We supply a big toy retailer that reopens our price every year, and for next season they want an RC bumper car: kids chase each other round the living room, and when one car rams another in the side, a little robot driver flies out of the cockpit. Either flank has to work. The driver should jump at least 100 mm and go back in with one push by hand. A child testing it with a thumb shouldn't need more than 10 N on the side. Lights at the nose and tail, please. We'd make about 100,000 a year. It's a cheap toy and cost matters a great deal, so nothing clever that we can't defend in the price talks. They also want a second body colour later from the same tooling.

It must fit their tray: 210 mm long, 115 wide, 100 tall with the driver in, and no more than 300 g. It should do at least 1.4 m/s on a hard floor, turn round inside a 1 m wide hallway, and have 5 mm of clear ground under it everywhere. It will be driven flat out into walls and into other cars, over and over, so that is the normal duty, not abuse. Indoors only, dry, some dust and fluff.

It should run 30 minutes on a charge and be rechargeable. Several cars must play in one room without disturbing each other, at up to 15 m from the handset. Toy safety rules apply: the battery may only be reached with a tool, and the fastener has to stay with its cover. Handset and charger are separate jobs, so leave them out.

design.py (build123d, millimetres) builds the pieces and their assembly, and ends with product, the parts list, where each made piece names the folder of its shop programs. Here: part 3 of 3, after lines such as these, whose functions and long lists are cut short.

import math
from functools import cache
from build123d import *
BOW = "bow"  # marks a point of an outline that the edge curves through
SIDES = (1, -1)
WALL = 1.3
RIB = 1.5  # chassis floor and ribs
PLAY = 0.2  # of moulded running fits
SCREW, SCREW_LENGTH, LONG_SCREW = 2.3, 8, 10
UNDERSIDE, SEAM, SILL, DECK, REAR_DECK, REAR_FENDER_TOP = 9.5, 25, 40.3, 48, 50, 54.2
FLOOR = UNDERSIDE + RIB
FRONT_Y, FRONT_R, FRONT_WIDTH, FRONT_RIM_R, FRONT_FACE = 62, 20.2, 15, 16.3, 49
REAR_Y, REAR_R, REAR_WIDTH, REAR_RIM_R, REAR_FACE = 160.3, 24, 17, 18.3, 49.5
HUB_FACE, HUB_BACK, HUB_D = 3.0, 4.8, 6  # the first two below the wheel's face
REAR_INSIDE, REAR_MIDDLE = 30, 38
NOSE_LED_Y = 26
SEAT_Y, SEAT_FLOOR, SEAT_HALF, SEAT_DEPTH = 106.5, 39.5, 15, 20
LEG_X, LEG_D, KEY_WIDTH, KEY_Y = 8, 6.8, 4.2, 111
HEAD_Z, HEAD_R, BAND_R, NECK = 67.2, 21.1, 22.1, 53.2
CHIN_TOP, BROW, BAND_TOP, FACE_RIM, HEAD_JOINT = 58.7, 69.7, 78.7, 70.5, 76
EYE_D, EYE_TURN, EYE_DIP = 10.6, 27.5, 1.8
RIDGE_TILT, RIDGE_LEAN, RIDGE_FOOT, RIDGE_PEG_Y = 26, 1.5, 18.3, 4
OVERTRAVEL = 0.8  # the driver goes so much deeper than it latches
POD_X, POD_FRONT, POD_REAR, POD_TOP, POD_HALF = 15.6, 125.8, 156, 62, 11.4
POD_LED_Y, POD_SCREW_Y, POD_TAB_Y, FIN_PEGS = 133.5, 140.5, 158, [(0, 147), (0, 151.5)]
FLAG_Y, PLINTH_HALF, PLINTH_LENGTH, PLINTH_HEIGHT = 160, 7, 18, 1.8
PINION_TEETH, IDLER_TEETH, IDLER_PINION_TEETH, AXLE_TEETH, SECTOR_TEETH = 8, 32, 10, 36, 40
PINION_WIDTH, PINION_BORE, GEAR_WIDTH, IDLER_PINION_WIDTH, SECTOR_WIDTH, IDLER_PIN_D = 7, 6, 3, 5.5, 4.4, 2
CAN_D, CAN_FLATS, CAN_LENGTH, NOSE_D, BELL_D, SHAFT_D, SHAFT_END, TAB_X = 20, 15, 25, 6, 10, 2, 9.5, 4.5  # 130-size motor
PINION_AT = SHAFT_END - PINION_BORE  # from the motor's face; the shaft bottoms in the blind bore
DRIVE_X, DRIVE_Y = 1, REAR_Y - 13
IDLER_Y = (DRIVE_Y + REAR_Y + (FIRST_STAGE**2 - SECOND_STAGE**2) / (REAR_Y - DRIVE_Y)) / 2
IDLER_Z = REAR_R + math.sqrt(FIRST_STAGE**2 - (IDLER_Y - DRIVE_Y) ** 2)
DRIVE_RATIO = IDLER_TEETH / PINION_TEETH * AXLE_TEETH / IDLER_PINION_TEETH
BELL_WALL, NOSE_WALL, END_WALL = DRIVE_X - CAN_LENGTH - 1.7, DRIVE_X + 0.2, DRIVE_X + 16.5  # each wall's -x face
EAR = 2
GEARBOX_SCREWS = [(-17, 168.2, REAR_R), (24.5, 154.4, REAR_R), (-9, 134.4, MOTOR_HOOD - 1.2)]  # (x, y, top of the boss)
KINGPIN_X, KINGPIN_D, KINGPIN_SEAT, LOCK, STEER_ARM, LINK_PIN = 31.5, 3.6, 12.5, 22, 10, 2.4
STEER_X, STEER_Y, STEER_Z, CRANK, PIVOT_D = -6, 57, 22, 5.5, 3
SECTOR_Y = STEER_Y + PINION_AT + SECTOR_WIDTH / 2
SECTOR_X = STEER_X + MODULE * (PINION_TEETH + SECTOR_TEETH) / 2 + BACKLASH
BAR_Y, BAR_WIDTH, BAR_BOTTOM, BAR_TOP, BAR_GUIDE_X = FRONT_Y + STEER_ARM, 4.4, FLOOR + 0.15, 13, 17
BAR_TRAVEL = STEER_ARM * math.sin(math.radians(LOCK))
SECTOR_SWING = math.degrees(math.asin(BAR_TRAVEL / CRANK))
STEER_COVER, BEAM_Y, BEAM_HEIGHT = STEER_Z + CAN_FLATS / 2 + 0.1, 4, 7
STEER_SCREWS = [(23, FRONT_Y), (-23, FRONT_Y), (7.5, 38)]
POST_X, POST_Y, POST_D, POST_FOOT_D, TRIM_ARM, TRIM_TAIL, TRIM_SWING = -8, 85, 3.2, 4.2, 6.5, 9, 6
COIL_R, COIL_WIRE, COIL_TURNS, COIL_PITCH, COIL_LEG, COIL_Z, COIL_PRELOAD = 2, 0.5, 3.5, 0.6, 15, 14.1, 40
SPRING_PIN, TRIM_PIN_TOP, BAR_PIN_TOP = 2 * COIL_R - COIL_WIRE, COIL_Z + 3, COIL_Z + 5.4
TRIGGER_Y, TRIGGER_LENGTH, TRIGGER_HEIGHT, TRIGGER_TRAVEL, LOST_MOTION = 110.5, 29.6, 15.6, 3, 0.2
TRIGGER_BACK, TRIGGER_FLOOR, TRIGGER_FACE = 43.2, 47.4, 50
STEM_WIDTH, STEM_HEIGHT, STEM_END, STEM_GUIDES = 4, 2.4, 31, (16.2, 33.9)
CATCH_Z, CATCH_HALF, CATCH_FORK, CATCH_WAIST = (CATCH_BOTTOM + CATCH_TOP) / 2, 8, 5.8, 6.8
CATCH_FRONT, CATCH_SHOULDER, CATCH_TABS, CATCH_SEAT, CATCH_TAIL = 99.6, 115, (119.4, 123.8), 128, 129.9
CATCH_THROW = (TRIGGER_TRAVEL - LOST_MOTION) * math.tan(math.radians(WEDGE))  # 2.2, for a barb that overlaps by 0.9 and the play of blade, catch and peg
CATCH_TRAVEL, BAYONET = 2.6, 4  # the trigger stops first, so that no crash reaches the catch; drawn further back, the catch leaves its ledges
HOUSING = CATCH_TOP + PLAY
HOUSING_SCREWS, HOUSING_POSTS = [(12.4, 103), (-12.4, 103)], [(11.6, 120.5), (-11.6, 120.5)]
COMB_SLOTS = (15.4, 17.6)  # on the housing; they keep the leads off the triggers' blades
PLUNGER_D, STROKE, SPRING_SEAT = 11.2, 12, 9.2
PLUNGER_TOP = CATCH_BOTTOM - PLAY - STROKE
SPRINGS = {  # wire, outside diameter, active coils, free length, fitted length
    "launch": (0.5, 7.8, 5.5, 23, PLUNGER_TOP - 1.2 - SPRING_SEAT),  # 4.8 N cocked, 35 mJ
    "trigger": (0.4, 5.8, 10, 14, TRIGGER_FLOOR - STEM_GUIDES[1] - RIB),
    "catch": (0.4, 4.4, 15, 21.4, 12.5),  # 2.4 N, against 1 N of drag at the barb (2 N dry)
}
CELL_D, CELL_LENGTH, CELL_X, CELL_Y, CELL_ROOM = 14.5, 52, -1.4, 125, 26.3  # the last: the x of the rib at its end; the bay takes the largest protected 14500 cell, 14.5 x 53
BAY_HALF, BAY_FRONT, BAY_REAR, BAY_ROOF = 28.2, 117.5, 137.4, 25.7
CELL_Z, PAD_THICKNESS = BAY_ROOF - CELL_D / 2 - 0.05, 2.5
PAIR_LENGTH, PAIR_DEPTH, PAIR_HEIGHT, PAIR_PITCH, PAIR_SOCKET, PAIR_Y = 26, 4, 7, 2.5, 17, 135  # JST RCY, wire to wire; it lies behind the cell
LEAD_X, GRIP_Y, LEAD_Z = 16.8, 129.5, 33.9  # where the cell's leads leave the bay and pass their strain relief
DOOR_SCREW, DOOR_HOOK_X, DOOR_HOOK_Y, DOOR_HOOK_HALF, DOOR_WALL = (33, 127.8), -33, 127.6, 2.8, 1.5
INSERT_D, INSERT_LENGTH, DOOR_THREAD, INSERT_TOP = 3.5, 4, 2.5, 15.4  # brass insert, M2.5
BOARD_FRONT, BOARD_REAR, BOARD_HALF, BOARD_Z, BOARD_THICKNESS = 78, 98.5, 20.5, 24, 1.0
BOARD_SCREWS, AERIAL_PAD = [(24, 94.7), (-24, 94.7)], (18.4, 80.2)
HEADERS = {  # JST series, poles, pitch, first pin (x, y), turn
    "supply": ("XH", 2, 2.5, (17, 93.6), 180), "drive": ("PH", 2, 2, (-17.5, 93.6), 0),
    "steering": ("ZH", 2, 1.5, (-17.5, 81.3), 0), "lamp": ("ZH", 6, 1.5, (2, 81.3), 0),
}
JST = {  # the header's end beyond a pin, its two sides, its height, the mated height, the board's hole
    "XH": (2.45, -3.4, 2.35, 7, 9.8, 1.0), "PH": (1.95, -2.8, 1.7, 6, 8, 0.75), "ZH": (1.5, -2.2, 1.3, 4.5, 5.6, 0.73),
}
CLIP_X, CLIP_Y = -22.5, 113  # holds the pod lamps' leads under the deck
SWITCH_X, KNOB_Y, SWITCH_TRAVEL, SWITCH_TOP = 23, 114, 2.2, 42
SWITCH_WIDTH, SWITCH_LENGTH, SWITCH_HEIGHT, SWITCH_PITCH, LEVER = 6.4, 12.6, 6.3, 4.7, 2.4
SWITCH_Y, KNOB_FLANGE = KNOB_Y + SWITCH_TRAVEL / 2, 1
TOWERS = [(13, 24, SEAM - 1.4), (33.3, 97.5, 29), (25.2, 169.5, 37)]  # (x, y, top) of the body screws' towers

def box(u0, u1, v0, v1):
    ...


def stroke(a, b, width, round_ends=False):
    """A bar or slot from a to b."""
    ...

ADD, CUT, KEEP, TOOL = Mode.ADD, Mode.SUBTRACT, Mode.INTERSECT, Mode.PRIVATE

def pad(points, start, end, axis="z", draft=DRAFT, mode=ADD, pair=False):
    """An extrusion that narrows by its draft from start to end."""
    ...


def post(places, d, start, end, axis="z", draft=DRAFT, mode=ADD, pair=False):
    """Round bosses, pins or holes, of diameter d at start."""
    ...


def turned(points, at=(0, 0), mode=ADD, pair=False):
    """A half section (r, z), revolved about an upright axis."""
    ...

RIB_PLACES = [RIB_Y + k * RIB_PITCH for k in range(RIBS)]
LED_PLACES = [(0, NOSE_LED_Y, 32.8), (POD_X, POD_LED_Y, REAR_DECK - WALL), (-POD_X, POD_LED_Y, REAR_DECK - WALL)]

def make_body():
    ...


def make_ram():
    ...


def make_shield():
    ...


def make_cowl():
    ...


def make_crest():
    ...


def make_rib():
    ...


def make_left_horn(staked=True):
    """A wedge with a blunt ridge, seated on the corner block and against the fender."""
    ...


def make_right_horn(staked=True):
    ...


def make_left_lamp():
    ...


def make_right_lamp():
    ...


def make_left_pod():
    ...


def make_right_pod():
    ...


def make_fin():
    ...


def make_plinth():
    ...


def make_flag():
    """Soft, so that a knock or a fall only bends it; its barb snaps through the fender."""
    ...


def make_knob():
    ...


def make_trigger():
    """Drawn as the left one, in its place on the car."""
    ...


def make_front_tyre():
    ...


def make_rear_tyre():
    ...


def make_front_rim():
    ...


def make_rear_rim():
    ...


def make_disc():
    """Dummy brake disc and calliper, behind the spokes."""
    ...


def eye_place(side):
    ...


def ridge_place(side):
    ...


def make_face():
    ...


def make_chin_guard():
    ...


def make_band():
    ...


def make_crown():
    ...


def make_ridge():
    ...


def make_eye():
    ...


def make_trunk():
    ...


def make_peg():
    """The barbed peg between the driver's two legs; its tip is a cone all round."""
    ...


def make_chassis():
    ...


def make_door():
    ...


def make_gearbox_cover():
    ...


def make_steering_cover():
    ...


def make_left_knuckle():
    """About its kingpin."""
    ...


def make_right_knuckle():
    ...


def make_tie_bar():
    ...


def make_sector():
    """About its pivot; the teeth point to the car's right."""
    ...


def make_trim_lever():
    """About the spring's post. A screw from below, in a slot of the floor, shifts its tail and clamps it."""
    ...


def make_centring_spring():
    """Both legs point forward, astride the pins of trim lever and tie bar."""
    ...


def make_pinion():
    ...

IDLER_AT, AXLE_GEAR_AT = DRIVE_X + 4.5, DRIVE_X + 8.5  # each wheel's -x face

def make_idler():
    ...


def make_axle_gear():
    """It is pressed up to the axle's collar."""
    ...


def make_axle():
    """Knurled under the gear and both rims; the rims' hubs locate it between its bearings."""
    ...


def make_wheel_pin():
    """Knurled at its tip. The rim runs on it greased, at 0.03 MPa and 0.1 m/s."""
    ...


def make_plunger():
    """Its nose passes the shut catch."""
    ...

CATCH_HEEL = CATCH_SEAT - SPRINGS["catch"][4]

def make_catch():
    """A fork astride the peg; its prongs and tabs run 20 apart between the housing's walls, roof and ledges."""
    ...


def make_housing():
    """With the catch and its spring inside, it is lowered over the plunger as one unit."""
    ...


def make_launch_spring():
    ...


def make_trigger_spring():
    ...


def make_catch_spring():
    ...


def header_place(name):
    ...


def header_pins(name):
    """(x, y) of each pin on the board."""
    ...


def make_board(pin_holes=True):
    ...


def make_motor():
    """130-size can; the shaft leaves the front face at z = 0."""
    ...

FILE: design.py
def make_rotor():
    with BuildPart() as rotor:
        post((0, 0), SHAFT_D, -CAN_LENGTH - 0.9, SHAFT_END, draft=0)
    return rotor.part


def make_capacitor():
    """In the motor's coordinates, across its tabs."""
    y = CAN_FLATS / 2 + 1.4
    with BuildPart() as capacitor:
        post((0, -21.6), 3.4, y - 0.9, y + 0.9, "y", 0)
        post((y, -22.35), 0.5, -TAB_X - 0.5, TAB_X + 0.5, "x", 0)
    return capacitor.part


def make_cell():
    with BuildPart() as cell:
        Cylinder(CELL_D / 2, CELL_LENGTH)
        chamfer(cell.edges().filter_by(GeomType.CIRCLE), 0.6)
    return cell.part


def make_cell_pad():
    with BuildPart() as foam:
        pad(box(-10, 10, -3, 3), 0, PAD_THICKNESS, draft=0)
    return foam.part


def keyed(u0, u1, v0, v1):
    """A plug's section, with one corner cut off."""
    return [(u0, v0), (u1, v0), (u1, v1), (u0 + 0.7, v1), (u0, v1 - 0.7)]


PAIR_KEY, PAIR_MOUTH = keyed(-1.3, 1.3, -2.7, 2.7), PAIR_SOCKET - PAIR_LENGTH / 2


def make_cell_socket():
    """On the car's leads; the pair lies along x about the origin."""
    with BuildPart() as socket:
        pad(box(-PAIR_DEPTH / 2, PAIR_DEPTH / 2, -PAIR_HEIGHT / 2, PAIR_HEIGHT / 2), -PAIR_LENGTH / 2, PAIR_MOUTH, "x", 0)
        pad(PAIR_KEY, PAIR_MOUTH - 6, PAIR_MOUTH, "x", 0, CUT)
    return socket.part


def make_cell_plug():
    with BuildPart() as plug:
        pad(PAIR_KEY, PAIR_MOUTH - 6, PAIR_LENGTH / 2, "x", 0)
    return plug.part


def make_cable_tie():
    """Drawn tight round two leads that run along y."""
    with BuildPart() as tie:
        pad(stroke((-0.55, 0), (0.55, 0), 3.1, True), -2.5, 0, "y", 0)
        pad(box(-2.2, 2.2, 1, 4.4), -2.5, 0, "y", 0)
        pad(stroke((-0.55, 0), (0.55, 0), 1.15, True), -3, 1, "y", 0, CUT)
    return tie.part


def header_outline(name, by=0):
    series, poles, pitch, *_ = HEADERS[name]
    end, front, back, *_ = JST[series]
    return -end + by, (poles - 1) * pitch + end - by, front + by, back - by


def make_header(name):
    """A shrouded header; it stands on z = 0 with its first pin at the origin."""
    series, poles, pitch, *_ = HEADERS[name]
    *_, height, _, hole = JST[series]
    with BuildPart() as header:
        pad(box(*header_outline(name)), 0, height, draft=0)
        pad(keyed(*header_outline(name, 0.5)), 1.5, height, draft=0, mode=CUT)
        post([(k * pitch, 0) for k in range(poles)], hole - 0.2, 0, -3.4, draft=0)
    return header.part


def make_plug(name):
    *_, height, mated, _ = JST[HEADERS[name][0]]
    with BuildPart() as plug:
        pad(keyed(*header_outline(name, 0.5)), 1.5, height, draft=0)
        pad(box(*header_outline(name)), height, mated, draft=0)
    return plug.part


def make_switch():
    """Its top face is z = 0."""
    with BuildPart() as switch:
        pad(box(-SWITCH_WIDTH / 2, SWITCH_WIDTH / 2, -SWITCH_LENGTH / 2, SWITCH_LENGTH / 2), -SWITCH_HEIGHT, 0, draft=0)
        pad(box(-LEVER / 2 - 0.05, LEVER / 2 + 0.05, -(LEVER + SWITCH_TRAVEL) / 2, (LEVER + SWITCH_TRAVEL) / 2), -3, 0, draft=0, mode=CUT)
        for k in (-1, 0, 1):
            pad(box(-0.6, 0.6, k * SWITCH_PITCH - 0.25, k * SWITCH_PITCH + 0.25), -SWITCH_HEIGHT - 3.2, -SWITCH_HEIGHT, draft=0)
    return switch.part


def make_switch_lever():
    with BuildPart() as lever:
        pad(box(-LEVER / 2, LEVER / 2, -LEVER / 2, LEVER / 2), -2.95, 4, draft=0)
    return lever.part


def make_led():
    with BuildPart() as led:
        turned([(0, 0), (1.9, 0), (1.9, 1), (1.5, 1), (1.5, 3.66), (1.06, 4.72, BOW), (0, 5.16)])
        pad(box(1, 1.5, -0.25, 0.25), -4, 0, draft=0, pair=True)
    return led.part


def tapping_screw(length):
    with BuildPart() as screw:
        turned([(0, -length), (0.25, -length), (SCREW / 2, 1.84 - length), (SCREW / 2, 0), (2.2, 0), (2.2, 1.1), (1.45, 1.9), (0, 1.9)])
        for recess in (box(-1.1, 1.1, -0.25, 0.25), box(-0.25, 0.25, -1.1, 1.1)):
            pad(recess, 0.9, 2, draft=0, mode=CUT)
    return screw.part


def make_screw():
    return tapping_screw(SCREW_LENGTH)


def make_long_screw():
    return tapping_screw(LONG_SCREW)


def make_door_screw():
    r = DOOR_THREAD / 2
    with BuildPart() as screw:
        turned([(0, -8), (r - 0.3, -8), (r, -7.7), (r, 0), (2.5, 0), (2.5, 0.9), (1.45, 2.1), (0, 2.1)])
        for recess in (box(-1.2, 1.2, -0.3, 0.3), box(-0.3, 0.3, -1.2, 1.2)):
            pad(recess, 0.9, 2.2, draft=0, mode=CUT)
    return screw.part


def make_door_insert():
    with BuildPart() as insert:
        turned(box(DOOR_THREAD / 2, INSERT_D / 2, -INSERT_LENGTH, 0))
    return insert.part


def make_door_washer():
    """Its bore grips the screw's thread."""
    with BuildPart() as washer:
        turned(box(DOOR_THREAD / 2 - 0.02, 2.5, 0, 0.4))
    return washer.part


def make_idler_pin():
    with BuildPart() as pin:
        Cylinder(IDLER_PIN_D / 2, 18, align=(Align.CENTER, Align.CENTER, Align.MIN))
        chamfer(pin.edges().filter_by(GeomType.CIRCLE), 0.25)
    return pin.part


# ---------------------------------------------------------------- assembly

def across(x, y, z, turn=0):
    """A piece's z points to the car's left, and its x to the tail."""
    return Plane((x, y, z), x_dir=(0, 1, 0), z_dir=(1, 0, 0)).location * Rot(0, 0, turn)


def outward(side, x, y, z):
    return Pos(side * x, y, z) * Rot(0, side * 90, 0)


def meshed(count, centre, mate_count):
    """The turn at which a gear's teeth fall into the idler's."""
    way = math.degrees(math.atan2(centre[1] - IDLER_Z, centre[0] - IDLER_Y))
    return way + 180 + 180 / count + way * mate_count / count


UPWARD = Rot(180, 0, 0)
DRIVER = Pos(0, SEAT_Y, 0)
ON_BOARD = Pos(0, 0, BOARD_Z + BOARD_THICKNESS)
PAIR_Z = UNDERSIDE + PAIR_HEIGHT / 2
DRIVE_MOTOR = across(DRIVE_X, DRIVE_Y, REAR_R, -90)
STEER_MOTOR = Plane((STEER_X, STEER_Y, STEER_Z), x_dir=(-1, 0, 0), z_dir=(0, 1, 0)).location

if __name__ == "__main__":
    screw, long_screw, led, motor, rotor, pinion, capacitor = make_screw(), make_long_screw(), make_led(), make_motor(), make_rotor(), make_pinion(), make_capacitor()
    front_tyre, front_rim, rear_tyre, rear_rim, disc, wheel_pin = make_front_tyre(), make_front_rim(), make_rear_tyre(), make_rear_rim(), make_disc(), make_wheel_pin()
    rib, fin, plinth, flag, eye, ridge, trigger, trigger_spring = make_rib(), make_fin(), make_plinth(), make_flag(), make_eye(), make_ridge(), make_trigger(), make_trigger_spring()
    assembly = Compound(children=[
        Location() * make_chassis(),  # Chassis-1
        Location() * make_ram(),  # Ram-1
        Location() * make_body(),  # Body-1
        Location() * make_shield(),  # Bonnet shield-1
        Location() * make_cowl(),  # Cowl-1
        Location() * make_crest(),  # Crest-1
        Location() * make_left_lamp(),  # Left fender lamp-1
        Location() * make_right_lamp(),  # Right fender lamp-1
        Location() * make_left_horn(),  # Left horn-1
        Location() * make_right_horn(),  # Right horn-1
        *[Pos(0, y, 0) * Rot(0, 0, turn) * rib for turn in (0, 180) for y in RIB_PLACES],  # Side rib
        Pos(POD_X, 0, 0) * make_left_pod(),  # Left pod-1
        Pos(-POD_X, 0, 0) * make_right_pod(),  # Right pod-1
        *[Pos(s * POD_X, 0, 0) * fin for s in SIDES],  # Fin
        *[Pos(s * REAR_MIDDLE, FLAG_Y, REAR_FENDER_TOP) * plinth for s in SIDES],  # Flag plinth
        *[Pos(s * REAR_MIDDLE, FLAG_Y, REAR_FENDER_TOP + PLINTH_HEIGHT) * flag for s in SIDES],  # Flag
        *[Pos(x, y, z - 1) * led for x, y, z in LED_PLACES],  # LED
        *[outward(s, FRONT_FACE, FRONT_Y, FRONT_R) * front_tyre for s in SIDES],  # Front tyre
        *[outward(s, FRONT_FACE, FRONT_Y, FRONT_R) * front_rim for s in SIDES],  # Front rim
        *[outward(s, FRONT_FACE - HUB_FACE + PLAY, FRONT_Y, FRONT_R) * wheel_pin for s in SIDES],  # Wheel pin
        *[outward(s, REAR_FACE, REAR_Y, REAR_R) * rear_tyre for s in SIDES],  # Rear tyre
        *[outward(s, REAR_FACE, REAR_Y, REAR_R) * rear_rim for s in SIDES],  # Rear rim
        *[outward(s, x, y, z) * Rot(0, 0, s * turn) * disc for x, y, z, turn in ((FRONT_FACE, FRONT_Y, FRONT_R, 115), (REAR_FACE, REAR_Y, REAR_R, 60)) for s in SIDES],  # Brake disc
        across(0, REAR_Y, REAR_R) * make_axle(),  # Rear axle-1
        across(AXLE_GEAR_AT, REAR_Y, REAR_R, meshed(AXLE_TEETH, (REAR_Y, REAR_R), IDLER_PINION_TEETH)) * make_axle_gear(),  # Axle gear-1
        across(IDLER_AT, IDLER_Y, IDLER_Z) * make_idler(),  # Idler gear-1
        across(NOSE_WALL - 0.1, IDLER_Y, IDLER_Z) * make_idler_pin(),  # Idler pin-1
        *[place * motor for place in (DRIVE_MOTOR, STEER_MOTOR)],  # Motor
        *[place * rotor for place in (DRIVE_MOTOR, STEER_MOTOR)],  # Motor shaft
        *[place * capacitor for place in (DRIVE_MOTOR, STEER_MOTOR)],  # Motor capacitor
        across(DRIVE_X + PINION_AT, DRIVE_Y, REAR_R, meshed(PINION_TEETH, (DRIVE_Y, REAR_R), IDLER_TEETH)) * pinion,  # Pinion-1
        STEER_MOTOR * Pos(0, 0, PINION_AT) * Rot(0, 0, 180 / PINION_TEETH) * pinion,  # Pinion-2
        Location() * make_gearbox_cover(),  # Gearbox cover-1
        Pos(SECTOR_X, 0, STEER_Z) * make_sector(),  # Sector-1
        Location() * make_tie_bar(),  # Tie bar-1
        Pos(KINGPIN_X, FRONT_Y, 0) * make_left_knuckle(),  # Left knuckle-1
        Pos(-KINGPIN_X, FRONT_Y, 0) * make_right_knuckle(),  # Right knuckle-1
        Pos(POST_X, POST_Y, 0) * make_trim_lever(),  # Trim lever-1
        Pos(POST_X, POST_Y + TRIM_TAIL, UNDERSIDE) * UPWARD * screw,  # Trim screw-1
        Pos(POST_X, POST_Y, COIL_Z) * make_centring_spring(),  # Centring spring-1
        Location() * make_steering_cover(),  # Steering cover-1
        *[Pos(0, TRIGGER_Y, 0) * Rot(0, 0, turn) * Pos(0, -TRIGGER_Y, 0) * trigger for turn in (0, 180)],  # Trigger
        *[outward(s, STEM_GUIDES[1] + RIB, TRIGGER_Y, SEAM) * trigger_spring for s in SIDES],  # Trigger spring
        Location() * make_catch(),  # Catch-1
        Pos(0, CATCH_HEEL, CATCH_Z) * Rot(-90, 0, 0) * make_catch_spring(),  # Catch spring-1
        DRIVER * make_plunger(),  # Plunger-1
        Pos(0, SEAT_Y, SPRING_SEAT) * make_launch_spring(),  # Launch spring-1
        Location() * make_housing(),  # Ejector housing-1
        Pos(0, 0, BOARD_Z) * make_board(),  # Receiver board-1
        ON_BOARD * header_place("supply") * make_header("supply"),  # Supply socket-1
        ON_BOARD * header_place("supply") * make_plug("supply"),  # Supply plug-1
        ON_BOARD * header_place("drive") * make_header("drive"),  # Drive socket-1
        ON_BOARD * header_place("drive") * make_plug("drive"),  # Drive plug-1
        ON_BOARD * header_place("steering") * make_header("steering"),  # Steering socket-1
        ON_BOARD * header_place("steering") * make_plug("steering"),  # Steering plug-1
        ON_BOARD * header_place("lamp") * make_header("lamp"),  # Lamp socket-1
        ON_BOARD * header_place("lamp") * make_plug("lamp"),  # Lamp plug-1
        Pos(SWITCH_X, SWITCH_Y, SWITCH_TOP) * make_switch(),  # Power switch-1
        Pos(SWITCH_X, KNOB_Y, SWITCH_TOP) * make_switch_lever(),  # Switch lever-1
        Pos(SWITCH_X, KNOB_Y, SWITCH_TOP + 0.05) * make_knob(),  # Switch knob-1
        across(CELL_X, CELL_Y, CELL_Z) * make_cell(),  # Cell-1
        Pos(0, PAIR_Y, PAIR_Z) * make_cell_socket(),  # Cell socket-1
        Pos(0, PAIR_Y, PAIR_Z) * make_cell_plug(),  # Cell plug-1
        Pos(LEAD_X, GRIP_Y, LEAD_Z) * make_cable_tie(),  # Cable tie-1
        Pos(CELL_X, CELL_Y, UNDERSIDE) * make_cell_pad(),  # Cell pad-1
        Location() * make_door(),  # Battery door-1
        DRIVER * make_trunk(),  # Driver trunk-1
        DRIVER * make_peg(),  # Driver peg-1
        DRIVER * make_chin_guard(),  # Chin guard-1
        DRIVER * make_face(),  # Face-1
        DRIVER * make_band(),  # Helmet band-1
        DRIVER * make_crown(),  # Crown-1
        *[DRIVER * ridge_place(s) * ridge for s in SIDES],  # Helmet ridge
        *[DRIVER * eye_place(s) * eye for s in SIDES],  # Eye
        *[Pos(s * x, y, top - RIB) * UPWARD * screw for x, y, top in TOWERS for s in SIDES],  # Body screw
        *[Pos(x, y, top + EAR) * screw for x, y, top in GEARBOX_SCREWS],  # Gearbox screw
        *[Pos(x, y, STEER_COVER + WALL) * screw for x, y in STEER_SCREWS],  # Steering screw
        *[Pos(x, y, HOUSING + WALL) * screw for x, y in HOUSING_SCREWS],  # Housing screw
        *[Pos(x, y, BOARD_Z + BOARD_THICKNESS) * screw for x, y in BOARD_SCREWS],  # Board screw
        *[Pos(s * POD_X, POD_SCREW_Y, REAR_DECK - WALL) * UPWARD * screw for s in SIDES],  # Pod screw
        Pos(*DOOR_SCREW, UNDERSIDE - DOOR_WALL) * UPWARD * make_door_screw(),  # Door screw-1
        Pos(*DOOR_SCREW, INSERT_TOP) * make_door_insert(),  # Door insert-1
        Pos(*DOOR_SCREW, UNDERSIDE) * make_door_washer(),  # Door washer-1
        DRIVER * Pos(0, 0, HEAD_JOINT - RIB) * UPWARD * screw,  # Head screw-1
        *[DRIVER * Pos(s * LEG_X, 0, NECK - WALL - RIB) * UPWARD * long_screw for s in SIDES],  # Neck screw
    ])

    GLOW = "#27b2de translucent plastic"  # transparent ABS, tinted and frosted: the LEDs shine through it
    BLUE, PALE, BLACK, SILVER, WHITE = "#27b2de plastic", "#8fdcf8 plastic", "black plastic", "silver paint", "white plastic"
    POM = "acetal (POM)"
    made = {
        "Chassis": ("chassis", "ABS", BLACK), "Ram": ("ram", "ABS", BLACK), "Body": ("body", "ABS", BLUE), "Bonnet shield": ("shield", "ABS", GLOW),
        "Cowl": ("cowl", "ABS", SILVER), "Crest": ("crest", "ABS", BLACK), "Left fender lamp": ("left_lamp", "ABS", SILVER), "Right fender lamp": ("right_lamp", "ABS", SILVER),
        "Side rib": ("rib", "ABS", BLACK), "Left pod": ("left_pod", "ABS", GLOW), "Right pod": ("right_pod", "ABS", GLOW), "Fin": ("fin", "ABS", BLUE),
        "Flag plinth": ("plinth", "ABS", BLACK), "Flag": ("flag", "TPE", BLUE), "Switch knob": ("knob", "ABS", BLACK), "Trigger": ("trigger", "ABS", SILVER),
        "Front tyre": ("front_tyre", "TPE", "black rubber"), "Rear tyre": ("rear_tyre", "TPE", "black rubber"), "Front rim": ("front_rim", "ABS", SILVER), "Rear rim": ("rear_rim", "ABS", SILVER),
        "Brake disc": ("disc", "ABS", "dark grey plastic"), "Wheel pin": ("wheel_pin", "cold-heading steel C10C", "zinc steel"), "Rear axle": ("axle", "steel C45", "zinc steel"),
        "Axle gear": ("axle_gear", POM, WHITE), "Idler gear": ("idler", POM, WHITE), "Pinion": ("pinion", POM, WHITE), "Gearbox cover": ("gearbox_cover", "ABS", BLACK),
        "Sector": ("sector", POM, WHITE), "Tie bar": ("tie_bar", POM, BLACK), "Left knuckle": ("left_knuckle", POM, BLACK), "Right knuckle": ("right_knuckle", POM, BLACK),
        "Trim lever": ("trim_lever", POM, WHITE), "Centring spring": ("centring_spring", "spring steel", "steel"), "Steering cover": ("steering_cover", "ABS", BLACK),
        "Trigger spring": ("trigger_spring", "spring steel", "steel"), "Catch": ("catch", POM, WHITE), "Catch spring": ("catch_spring", "spring steel", "steel"),
        "Plunger": ("plunger", POM, BLACK), "Launch spring": ("launch_spring", "spring steel", "steel"), "Ejector housing": ("housing", "ABS", BLACK),
        "Receiver board": ("board", "FR4", "green"), "Battery door": ("door", "ABS", BLACK),
        "Driver trunk": ("trunk", "ABS", BLUE), "Driver peg": ("peg", POM, BLUE), "Chin guard": ("chin_guard", "ABS", BLUE), "Face": ("face", "ABS", BLACK),
        "Helmet band": ("band", "ABS", BLUE), "Crown": ("crown", "ABS", BLACK), "Helmet ridge": ("ridge", "ABS", BLUE), "Eye": ("eye", "ABS", PALE),
    }
    MOTOR = "brushed DC motor, 130 size, knurled shaft, 3.7 V, 12000 rpm, 4 mN m and 1.4 A at stall"
    SWITCH = "slide switch SS-12D10, 3 A, with detent"
    CONNECTOR = "keyed 2-pin wire-to-wire connector JST RCY, 3 A"
    AMPS = {"XH": 3, "PH": 2, "ZH": 1}
    pieces = {
        **{name: {"folder": folder, "material": material, "finish": finish} for name, (folder, material, finish) in made.items()},
        **{f"{side} horn": {"folder": f"{side.lower()}_horn", "material": "ABS", "finish": BLACK, "set": True} for side in ("Left", "Right")},
        **{f"{name} screw": {"bought": f"TAPPING {SCREW}x{SCREW_LENGTH}"} for name in ("Body", "Gearbox", "Steering", "Housing", "Board", "Pod", "Head", "Trim")},
        "Door screw": {"bought": f"ISO7045 M{DOOR_THREAD}x8"},
        "Door insert": {"bought": f"INSERT M{DOOR_THREAD}x{INSERT_LENGTH}"},
        "Neck screw": {"bought": f"TAPPING {SCREW}x{LONG_SCREW}"},
        "Idler pin": {"bought": "ISO2338 2x18"},
        "Door washer": {"bought": "self-retaining nylon washer for M2.5, 5 x 0.4", "finish": WHITE, "material": "PA6", "grams": 0.01},
        "LED": {"bought": "LED 3", "finish": "clear"},
        "Motor": {"bought": MOTOR, "finish": "zinc steel", "material": "steel", "grams": 16},
        "Motor shaft": {"bought": MOTOR, "finish": "steel", "material": "steel", "grams": 0.9},
        "Motor capacitor": {"bought": "ceramic disc capacitor 100 nF 50 V", "finish": "#c98a2b plastic", "material": "ceramic", "grams": 0.1},
        "Power switch": {"bought": SWITCH, "finish": "steel", "material": "steel", "grams": 1.1},
        "Switch lever": {"bought": SWITCH, "finish": BLACK, "material": "PA6", "grams": 0.1},
        "Cell": {"bought": "lithium-ion cell 14500, 3.7 V 500 mAh, with protection circuit, PTC thermistor and lead", "finish": "#7fbf6a plastic", "material": "steel", "grams": 19},
        "Cell socket": {"bought": CONNECTOR, "finish": "red plastic", "material": "PA6", "grams": 0.4},
        "Cell plug": {"bought": CONNECTOR, "finish": "red plastic", "material": "PA6", "grams": 0.2},
        "Cell pad": {"bought": "self-adhesive EVA foam pad 20 x 6 x 2.5", "finish": "black foam", "material": "foam", "grams": 0.03},
        "Cable tie": {"bought": "cable tie 2.5 mm, trimmed", "finish": WHITE, "material": "PA6", "grams": 0.06},
        **{f"{name.title()} {half}": {"bought": f"keyed {poles}-pin board connector JST {series}, {pitch} mm pitch, {AMPS[series]} A", "finish": WHITE, "material": "PA6", "grams": round(0.04 * poles * pitch, 2)}
           for name, (series, poles, pitch, *_) in HEADERS.items() for half in ("socket", "plug")},
    }

    def copies(name, count):
        return [f"{name}-{k + 1}" for k in range(count)]

    def put(what, way=None, travel=30, **more):
        return {"put": what if isinstance(what, list) else [what], **({"from": way, "travel": travel} if way else {}), **more}

    def joint(name, kind, moves, at, axis, on="chassis", **more):
        return {"name": name, "type": kind, "on": on, "moves": moves, "at": list(at), "axis": axis, **more}

    def lead(d, colour, *points):
        return {"d": d, "finish": f"{colour} plastic", "through": [["chassis", list(p[:3]), p[3]] for p in points]}

    LEFT, RIGHT, AFT, AHEAD, UP, DOWN = [1, 0, 0], [-1, 0, 0], [0, 1, 0], [0, -1, 0], [0, 0, 1], [0, 0, -1]
    FLANKS = [("left", 1, 1, LEFT, RIGHT), ("right", 2, -1, RIGHT, LEFT)]  # name, copy, side, outward, inward
    FIGURE = ["Driver trunk-1", "Driver peg-1", "Chin guard-1", "Face-1", "Helmet band-1", "Crown-1", "Head screw-1", *copies("Helmet ridge", 2), *copies("Eye", 2), *copies("Neck screw", 2)]
    FLIGHT = 70
    COIL_TOP = COIL_Z + COIL_PITCH * COIL_TURNS

    # Rails: the cell gives 3.7 V, 2.8 A at most, through its 3 A plug, the 3 A power switch (which cuts both drives), the 3 A supply plug and a resettable fuse;
    # a regulator on the board gives 3.0 V, 30 mA to the radio controller. Each motor hangs on a bridge of four 4 A transistors with a shunt, by which the controller
    # limits it to 1 A, in reversing too, so that the car takes 2.1 A at most. The drive motor has a 0.5 A resettable fuse of its own, and a 26 AWG pair; the steering a 28 AWG pair.
    # Each LED (10 mA) hangs on its own resistor and controller output by a 30 AWG pair; the three pairs stay with the body, and their loops let it be lifted 40 mm to unplug them.
    # Every lead is soldered on the bench and plugged in the car. The aerial is a 31 mm wire, free at its far end. No brakes or encoders.
    POWER, MEDIUM, SIGNAL, TERMINAL_Z, LED_LEG = 1.1, 0.9, 0.7, SWITCH_TOP - SWITCH_HEIGHT - 2.5, 4.4
    PINS = {name: [(x, y, BOARD_Z + BOARD_THICKNESS + JST[series][4]) for x, y in header_pins(name)] for name, (series, *_) in HEADERS.items()}
    INNER, OUTER = COMB_SLOTS

    def from_bay(s):
        """The car's lead from the cell's socket: a loop of slack in the bay, the window, the strain relief."""
        x, low, high = LEAD_X + 0.58 * s, PAIR_Z + s * PAIR_PITCH / 2, 22.6 - 0.6 * s
        return [(-PAIR_LENGTH / 2, PAIR_Y, low, RIGHT), (-14.5 - (high - low) / 2, PAIR_Y, (low + high) / 2, UP), (-14.5, PAIR_Y, high, LEFT), (12.4, PAIR_Y, high, LEFT), (x, PAIR_Y, BAY_ROOF + WALL, UP),
                (x, PAIR_Y, LEAD_Z - 3.8, UP), (x, PAIR_Y - 3.8, LEAD_Z, AHEAD), (x, GRIP_Y - 2.6, LEAD_Z, AHEAD)]

    def to_clip(pin, a, b):
        """A pod lamp's lead from its plug, round a loop and through the body's clip; a, b: its place in the bundle."""
        return [(*pin, UP), (pin[0] + 6, 81.3, 42.6 - pin[0] / 2, LEFT), (21 + a, 86, 41.5 + b, AFT), (15, 91 + a, 43.5 + b, RIGHT), (-15, 91 + a, 44.5 + b, RIGHT),
                (CLIP_X + a, 99, 45.3 + b, AFT), (CLIP_X + a, CLIP_Y + 6, 45.3 + b, AFT)]

    cables = [
        *[lead(POWER, colour, (CELL_X + CELL_LENGTH / 2 + 0.65, CELL_Y - 0.6, z, AFT), (CELL_X + CELL_LENGTH / 2 + 0.65, 130.6, z, AFT), (21.2, PAIR_Y, z, RIGHT), (PAIR_LENGTH / 2, PAIR_Y, z, RIGHT))
          for colour, z in (("red", PAIR_Z + PAIR_PITCH / 2), ("black", PAIR_Z - PAIR_PITCH / 2))],
        lead(POWER, "red", *from_bay(1), (SWITCH_X - 1.5, 118.5, TERMINAL_Z, [0.15, -1, 0]), (SWITCH_X - 1.15, SWITCH_Y, TERMINAL_Z, AHEAD)),
        lead(POWER, "red", (SWITCH_X, SWITCH_Y - SWITCH_PITCH - 0.25, TERMINAL_Z, AHEAD), (SWITCH_X, 106.5, TERMINAL_Z + 0.1, AHEAD), (19.4, 96.8, 38.8, [-0.6, -0.8, 0]), (*PINS["supply"][0], DOWN)),
        lead(POWER, "black", *from_bay(-1), (OUTER, 114, LEAD_Z, AHEAD), (OUTER, 107, LEAD_Z, AHEAD), (16.1, 97.1, 38.5, [-0.4, -1, 0]), (*PINS["supply"][1], DOWN)),
        lead(POWER, "red", (*PINS["drive"][0], UP), (-OUTER, 97.2, 36.7, AFT), (-OUTER, 107, LEAD_Z, AFT), (-OUTER, 115, LEAD_Z, AFT), (-23.1, 138, 37, [0, 1, 0.3]), (-23.1, 150, 38.6, AFT),
             (-23.1, DRIVE_Y + 10.4, 32, DOWN), (-23.1, DRIVE_Y + 10.4, 24, DOWN), (-22.6, DRIVE_Y + 9.9, REAR_R - TAB_X, DOWN)),
        lead(POWER, "blue", (*PINS["drive"][1], UP), (-INNER, 97.2, 36.7, AFT), (-INNER, 107, LEAD_Z, AFT), (-INNER, 115, LEAD_Z, AFT), (-21.6, 144, 39.4, AFT), (-21.6, 150, 38.9, [0, 1, -0.3]),
             (-21.6, DRIVE_Y + 9, 33, DOWN), (-21.8, DRIVE_Y + 9, REAR_R + TAB_X + 0.8, DOWN)),
        *[lead(MEDIUM, colour, (*pin, UP), (pin[0] + 3, 75.5, 36.8, [0.5, -1, 0]), (-10 + s, 66, 36.8, AHEAD), (-10 + s, 57, 36.8, AHEAD), (STEER_X + s * TAB_X, 42, 32, AHEAD), (STEER_X + s * TAB_X, STEER_Y - 22.6, 31.7, AHEAD))
          for colour, s, pin in zip(("yellow", "green"), (-1, 1), PINS["steering"])],
        *[lead(SIGNAL, colour, (*pin, UP), (pin[0] - 0.5, 86, 35, AFT), (-3.5, 91 + s, 35.5, RIGHT), (-10 - s, 85, 37, AHEAD), (-3, 77 - s, 38.5, [1, -0.6, 0]), (3 - s, 67, 37.6, AHEAD), (3 - s, 57, 37, AHEAD),
               (3 - s, 38, 32.6, AHEAD), (1.2 - 2.4 * s, 30.4, 31.6, [-0.2, -1, -0.4]), (-2.5 * s, NOSE_LED_Y + 0.3, LED_PLACES[0][2] - LED_LEG, [0, -1, -0.9]))
          for colour, s, pin in zip(("white", "black"), (-0.5, 0.5), PINS["lamp"][:2])],
        *[lead(SIGNAL, colour, *to_clip(pin, a, 0.37), (-16, 125.4 - a, 45.7, LEFT), (10, 125.4 - a, 45.3, LEFT), (POD_X + 3.4 * a, POD_LED_Y - 0.3, LED_PLACES[1][2] - LED_LEG, AFT))
          for colour, a, pin in zip(("white", "black"), (0.37, -0.37), PINS["lamp"][2:4])],
        *[lead(SIGNAL, colour, *to_clip(pin, a, -0.37), (-POD_X + 3.4 * a, POD_LED_Y - 0.3, LED_PLACES[2][2] - LED_LEG, AFT))
          for colour, a, pin in zip(("white", "black"), (0.37, -0.37), PINS["lamp"][4:])],
        lead(SIGNAL, "grey", (*AERIAL_PAD, BOARD_Z + BOARD_THICKNESS, UP), (AERIAL_PAD[0], 73, 38.7, AHEAD), (AERIAL_PAD[0], 59.5, 38.7, AHEAD)),
    ]

    product = {
        "name": "RC bumper car with robot driver",
        "yearly": 100000,
        "pieces": pieces,
        "bodies": {
            "chassis": ["Chassis-1"],
            "rear axle": ["Rear axle-1", "Axle gear-1", *copies("Rear rim", 2), *copies("Rear tyre", 2), "Brake disc-3", "Brake disc-4"],
            "idler": ["Idler gear-1"],
            "drive rotor": ["Motor shaft-1", "Pinion-1"],
            "steering rotor": ["Motor shaft-2", "Pinion-2"],
            "sector": ["Sector-1"],
            "tie bar": ["Tie bar-1"],
            **{f"{name} knuckle": [f"{name.title()} knuckle-1", f"Wheel pin-{n}"] for name, n, *_ in FLANKS},
            **{f"{name} wheel": [f"Front rim-{n}", f"Front tyre-{n}", f"Brake disc-{n}"] for name, n, *_ in FLANKS},
            "trim lever": ["Trim lever-1", "Trim screw-1"],
            **{f"{name} trigger": [f"Trigger-{n}"] for name, n, *_ in FLANKS},
            "catch": ["Catch-1"],
            "plunger": ["Plunger-1"],
            "driver": FIGURE,
            "switch lever": ["Switch lever-1", "Switch knob-1"],
        },
        # The tyres are stretched over their rims and kept by a bead: "snap"
        "joins": [
            ["Axle gear-1", "Rear axle-1", "press"], ["Switch knob-1", "Switch lever-1", "press"],
            ["Bonnet shield-1", "Body-1", "glue"], ["Cowl-1", "Bonnet shield-1", "glue"], ["Crest-1", "Cowl-1", "glue"],
            ["Door insert-1", "Chassis-1", "press"], ["Cell pad-1", "Battery door-1", "glue"], ["Cell socket-1", "Battery door-1", "rests"],
            *[[f"{name.title()} socket-1", "Receiver board-1", "solder"] for name in HEADERS],
            *[[copy, "Body-1", "glue"] for copy in [*copies("Side rib", 6), *copies("LED", 3), *copies("Flag plinth", 2), "Left fender lamp-1", "Right fender lamp-1"]],
            *[join for name, n, *_ in FLANKS for join in (
                [f"Pinion-{n}", f"Motor shaft-{n}", "press"], [f"Motor capacitor-{n}", f"Motor-{n}", "solder"], [f"Rear rim-{n}", "Rear axle-1", "press"],
                [f"Wheel pin-{n}", f"{name.title()} knuckle-1", "press"], [f"Front tyre-{n}", f"Front rim-{n}", "snap"], [f"Rear tyre-{n}", f"Rear rim-{n}", "snap"],
                [f"Brake disc-{n}", f"Front rim-{n}", "glue"], [f"Brake disc-{n + 2}", f"Rear rim-{n}", "glue"],
                [f"{name.title()} horn-1", "Body-1", "stake"], [f"Fin-{n}", f"{name.title()} pod-1", "glue"], [f"Flag-{n}", "Body-1", "snap"], [f"Helmet ridge-{n}", "Crown-1", "glue"], [f"Eye-{n}", "Face-1", "glue"])],
        ],

        "joints": [
            joint("drive", "hinge", "rear axle", (0, REAR_Y, REAR_R), LEFT),
            joint("idler", "hinge", "idler", (IDLER_AT, IDLER_Y, IDLER_Z), LEFT),
            joint("drive rotor", "hinge", "drive rotor", (DRIVE_X, DRIVE_Y, REAR_R), LEFT),
            joint("steering", "hinge", "sector", (SECTOR_X, SECTOR_Y, STEER_Z), AFT, range=[-SECTOR_SWING, SECTOR_SWING]),
            joint("steering rotor", "hinge", "steering rotor", (STEER_X, STEER_Y, STEER_Z), AFT),
            joint("tie bar", "slide", "tie bar", (0, BAR_Y, BAR_TOP), LEFT, range=[-BAR_TRAVEL, BAR_TRAVEL]),
            *[joint(f"{name} kingpin", "hinge", f"{name} knuckle", (s * KINGPIN_X, FRONT_Y, FRONT_R), UP, range=[-LOCK, LOCK]) for name, _, s, *_ in FLANKS],
            *[joint(f"{name} wheel", "hinge", f"{name} wheel", (s * (FRONT_FACE - FRONT_WIDTH / 2), FRONT_Y, FRONT_R), LEFT, f"{name} knuckle") for name, _, s, *_ in FLANKS],
            # The trim screw is slackened, slid in its slot with the lever, and tightened again
            joint("trim", "hinge", "trim lever", (POST_X, POST_Y, FLOOR), UP, range=[-TRIM_SWING, TRIM_SWING], holds_by=["Trim screw-1", "Chassis-1"]),
            *[joint(f"{name} trigger", "slide", f"{name} trigger", (s * STEM_GUIDES[1], TRIGGER_Y, SEAM), inward, range=[0, TRIGGER_TRAVEL]) for name, _, s, _, inward in FLANKS],
            joint("catch", "slide", "catch", (0, TRIGGER_Y, CATCH_Z), AFT, range=[0, CATCH_TRAVEL]),
            joint("ejector", "slide", "plunger", (0, SEAT_Y, PLUNGER_TOP), UP, range=[-OVERTRAVEL, STROKE]),
            # Seated, the catch holds the driver; either trigger frees it, and it flies some 150 mm, falls anywhere and is pressed home by hand
            joint("driver", "slide", "driver", (0, SEAT_Y, SEAT_FLOOR), UP, range=[-OVERTRAVEL, FLIGHT], after={"left trigger": TRIGGER_TRAVEL}, comes_out=True, holds_by="hand"),
            joint("power switch", "slide", "switch lever", (SWITCH_X, KNOB_Y, SWITCH_TOP), AFT, range=[0, SWITCH_TRAVEL], holds_by=["Switch lever-1", "Power switch-1"]),
        ],
        "stops": [
            *[{"joint": f"{name} kingpin", "at": s * LOCK, "between": [f"{name.title()} knuckle-1", "Chassis-1"]} for name, *_ in FLANKS for s in SIDES],
            *[{"joint": "trim", "at": s * TRIM_SWING, "between": ["Trim screw-1", "Chassis-1"]} for s in SIDES],
            *[{"joint": f"{name} trigger", "at": at, "between": [f"Trigger-{n}", "Chassis-1"]} for name, n, *_ in FLANKS for at in (0, TRIGGER_TRAVEL)],
            {"joint": "catch", "at": 0, "between": ["Catch-1", "Ejector housing-1"]},
            {"joint": "catch", "at": CATCH_TRAVEL, "between": ["Catch-1", "Chassis-1"]},
            {"joint": "driver", "at": -OVERTRAVEL, "between": ["Driver trunk-1", "Body-1"]},
            {"joint": "ejector", "at": STROKE, "between": ["Plunger-1", "Ejector housing-1"]},
            *[{"joint": "power switch", "at": at, "between": ["Switch lever-1", "Power switch-1"]} for at in (0, SWITCH_TRAVEL)],
        ],
        "loops": [
            {"type": "slot", "between": ["tie bar", "sector"], "at": [SECTOR_X, 67, STEER_Z - CRANK], "axis": AFT, "along": UP},
            *[{"type": "slot", "between": ["tie bar", f"{name} knuckle"], "at": [s * KINGPIN_X, BAR_Y, BAR_TOP - 1], "axis": UP, "along": AFT} for name, _, s, *_ in FLANKS],
        ],
        "couples": [
            {"follows": "idler", "drive": "drive", "ratio": -AXLE_TEETH / IDLER_PINION_TEETH, "between": ["Idler gear-1", "Axle gear-1"]},
            {"follows": "drive rotor", "drive": "idler", "ratio": -IDLER_TEETH / PINION_TEETH, "between": ["Pinion-1", "Idler gear-1"]},
            {"follows": "steering rotor", "drive": "steering", "ratio": -SECTOR_TEETH / PINION_TEETH, "between": ["Pinion-2", "Sector-1"]},
        ],
        "followers": [
            {"joint": "catch", "between": ["Catch-1", *copies("Trigger", 2)], "toward": -1},
            {"joint": "ejector", "between": ["Plunger-1", "Driver peg-1"], "toward": 1},
        ],
        "springs": [
            {"copy": "Launch spring-1", "from": ["chassis", [0, SEAT_Y, SPRING_SEAT]], "to": ["plunger", [0, SEAT_Y, SPRING_SEAT + SPRINGS["launch"][4]]]},
            {"copy": "Catch spring-1", "from": ["catch", [0, CATCH_HEEL, CATCH_Z]], "to": ["chassis", [0, CATCH_SEAT, CATCH_Z]]},
            *[{"copy": f"Trigger spring-{n}", "from": ["chassis", [s * (STEM_GUIDES[1] + RIB), TRIGGER_Y, SEAM]], "to": [f"{name} trigger", [s * TRIGGER_FLOOR, TRIGGER_Y, SEAM]]} for name, n, s, *_ in FLANKS],
            {"copy": "Centring spring-1", "from": ["trim lever", [POST_X + SPRING_PIN / 2, POST_Y - TRIM_ARM, COIL_Z]], "to": ["tie bar", [POST_X - SPRING_PIN / 2, BAR_Y, COIL_TOP]]},
        ],
        "rolls": {"along": AHEAD, "wheels": [["drive", "Rear tyre-1"], ["drive", "Rear tyre-2"], ["left wheel", "Front tyre-1"], ["right wheel", "Front tyre-2"]], "driven_by": "drive"},
        # Each motor gives 1 mN m for good, at 0.35 A, and 2.8 mN m at the 1 A that its bridge passes; the gears pass 80 % of it to the axle and 90 % to the sector.
        # The controller ramps the steering up to 1 A in 0.2 s, so that the rotor meets the stop slowly, and then holds it at its rated current (0.33 W).
        # It switches the drive off once that has drawn over 0.7 A for 2 s. On a hard floor the drive motor takes 0.25 A at 9000 rpm
        "drives": [
            {"joint": "drive", "by": ["Motor-1", "Motor shaft-1"], "rated": 0.011, "peak": 0.032, "speed": 9000 * 6 / DRIVE_RATIO},
            {"joint": "steering", "by": ["Motor-2", "Motor shaft-2"], "rated": 0.0045, "peak": 0.0126, "speed": 300},
        ],
        "tools": [{"on": "Body-1", "at": [0, SEAT_Y, SEAT_FLOOR], "payload_kg": 0.016}],  # the driver is all that it carries
        "cables": cables,
        "order": [
            put("Chassis-1"), put("Door insert-1", UP, 40),
            {"group": "drive motor", "steps": [put(["Motor-1", "Motor shaft-1"]), put("Pinion-1", LEFT, 10), put("Motor capacitor-1", AFT, 10)]},
            {"group": "axle", "steps": [put("Rear axle-1"), put("Axle gear-1", LEFT, 45)]},
            {"group": "idler", "steps": [put("Idler gear-1"), put("Idler pin-1", LEFT, 20)]},
            {"group": "gear train", "steps": [put("@drive motor"), put("@idler", LEFT), put("@axle", LEFT, 70)]},
            put("@gear train", UP),
            put("Gearbox cover-1", UP), put(copies("Gearbox screw", 3), UP),
            put(["Trim lever-1", "Tie bar-1"], UP, 40), put("Trim screw-1", DOWN, 15), put("Centring spring-1", UP, 40), put(["Left knuckle-1", "Right knuckle-1"], UP, 40),
            {"group": "steering motor", "steps": [put(["Motor-2", "Motor shaft-2"]), put("Pinion-2", AFT, 10), put("Motor capacitor-2", UP, 10)]},
            {"group": "steering gear", "steps": [put("@steering motor"), put("Sector-1", AFT)]},
            put("@steering gear", UP, 40),
            put("Steering cover-1", UP), put(copies("Steering screw", 3), UP),
            *[step for name, n, _, _, inward in FLANKS for step in ({"group": f"{name} trigger", "steps": [put(f"Trigger-{n}"), put(f"Trigger spring-{n}", inward, 40)]}, put(f"@{name} trigger", UP, 35))],
            {"group": "board", "steps": [put("Receiver board-1"), put([f"{name.title()} socket-1" for name in HEADERS], UP, 10)]},
            put("@board", UP), put(copies("Board screw", 2), UP),
            {"group": "catch", "steps": [put("Catch-1"), put("Catch spring-1", AFT, 20)]},
            {"group": "ejector housing", "steps": [put("Ejector housing-1"), put("@catch", path=[[0, BAYONET, 0], [0, 0, -10]])]},
            put("Launch spring-1", UP, 40), put("Plunger-1", UP, 40), put("@ejector housing", UP), put(copies("Housing screw", 2), UP),
            put(["Power switch-1", "Switch lever-1"], UP), put("Switch knob-1", UP, 10), put("Cable tie-1", UP, 20), put([f"{name.title()} plug-1" for name in HEADERS], UP, 20),
            *[step for name, n, _, out, inward in FLANKS for step in (
                {"group": f"{name} rear wheel", "steps": [put(f"Rear rim-{n}"), put(f"Rear tyre-{n}", out, 20), put(f"Brake disc-{n + 2}", inward, 20)]}, put(f"@{name} rear wheel", out),
                {"group": f"{name} front wheel", "steps": [put(f"Front rim-{n}"), put(f"Front tyre-{n}", out, 20), put(f"Brake disc-{n}", inward, 20)]}, put(f"@{name} front wheel", out), put(f"Wheel pin-{n}", out, 20))],
            put("Ram-1", UP),
            {"group": "body", "steps": [
                put("Body-1"), put(["Left horn-1", "Right horn-1", "Left pod-1", "Right pod-1"], UP, 40), put(copies("Pod screw", 2), DOWN, 45), put(copies("LED", 3), DOWN, 45),
                put("Bonnet shield-1", UP), put("Cowl-1", UP), put("Crest-1", UP),
                put(["Left fender lamp-1", "Right fender lamp-1", *copies("Side rib", 6), *copies("Flag plinth", 2), *copies("Fin", 2)], UP, 40), put(copies("Flag", 2), UP)]},
            put("@body", UP, 60), put(copies("Body screw", 6), DOWN, 45),
            {"group": "cell connector", "steps": [put("Cell socket-1"), put("Cell plug-1", LEFT, 10)]},
            put("@cell connector", DOWN), put("Cell-1", DOWN), put("Door washer-1", DOWN, 15),
            {"group": "door", "steps": [put("Battery door-1"), put("Cell pad-1", UP, 10)]},
            put("@door", path=[[2.2, 0, 0], [0, 0, -20]]), put("Door screw-1", DOWN, 15),
            {"group": "driver", "steps": [
                put("Face-1"), put("Helmet band-1", UP), put("Crown-1", UP), put("Head screw-1", DOWN),
                *[put(f"Eye-{n}", [s * math.sin(math.radians(EYE_TURN)), -math.cos(math.radians(EYE_TURN)), 0], 10) for _, n, s, *_ in FLANKS],
                *[put(f"Helmet ridge-{n}", [s * math.sin(math.radians(RIDGE_TILT)), 0, math.cos(math.radians(RIDGE_TILT))], 10) for _, n, s, *_ in FLANKS],
                put("Chin guard-1", DOWN), put("Driver trunk-1", DOWN), put("Driver peg-1", DOWN), put(copies("Neck screw", 2), DOWN)]},
            put("@driver", UP, 40, aside={"Catch-1": [0, CATCH_THROW, 0]}),
        ],
        "show": [
            {"light": True, "seconds": 0.5},
            {"move": {"drive": 360, "steering": SECTOR_SWING}, "seconds": 1.2},
            {"move": {"drive": 720, "steering": -SECTOR_SWING}, "seconds": 1.2},
            {"move": {"drive": 900, "steering": 0}, "seconds": 0.8},
            {"move": {"left trigger": TRIGGER_TRAVEL}, "seconds": 0.4},
            {"move": {"driver": FLIGHT}, "seconds": 0.7},
            {"move": {"driver": 0}, "seconds": 0.9},
            {"move": {"left trigger": 0}, "seconds": 0.3},
        ],
        "spec": {
            "size": [185, 100, 88], "grams": 220, "volts": 3.7,
            "work": [{"drive": f"{name} trigger", "by": "finger", "out": "catch", "travel": CATCH_THROW, "newtons": 1} for name, *_ in FLANKS],  # the greased barb's drag
            "loads": [
                {"on": "Ram-1", "newtons": 800, "way": AFT, "at": [0, 0, 17]},  # a blow of 2 ms: 0.25 kg into a wall at 1.57 m/s, on a nose of 1000 N/mm that gives 0.8 mm
                *[{"joint": f"{name} trigger", "newtons": 350} for name, *_ in FLANKS],  # from a car of equal mass, on 400 N/mm of nose, oval and ribs
            ],
        },
    }
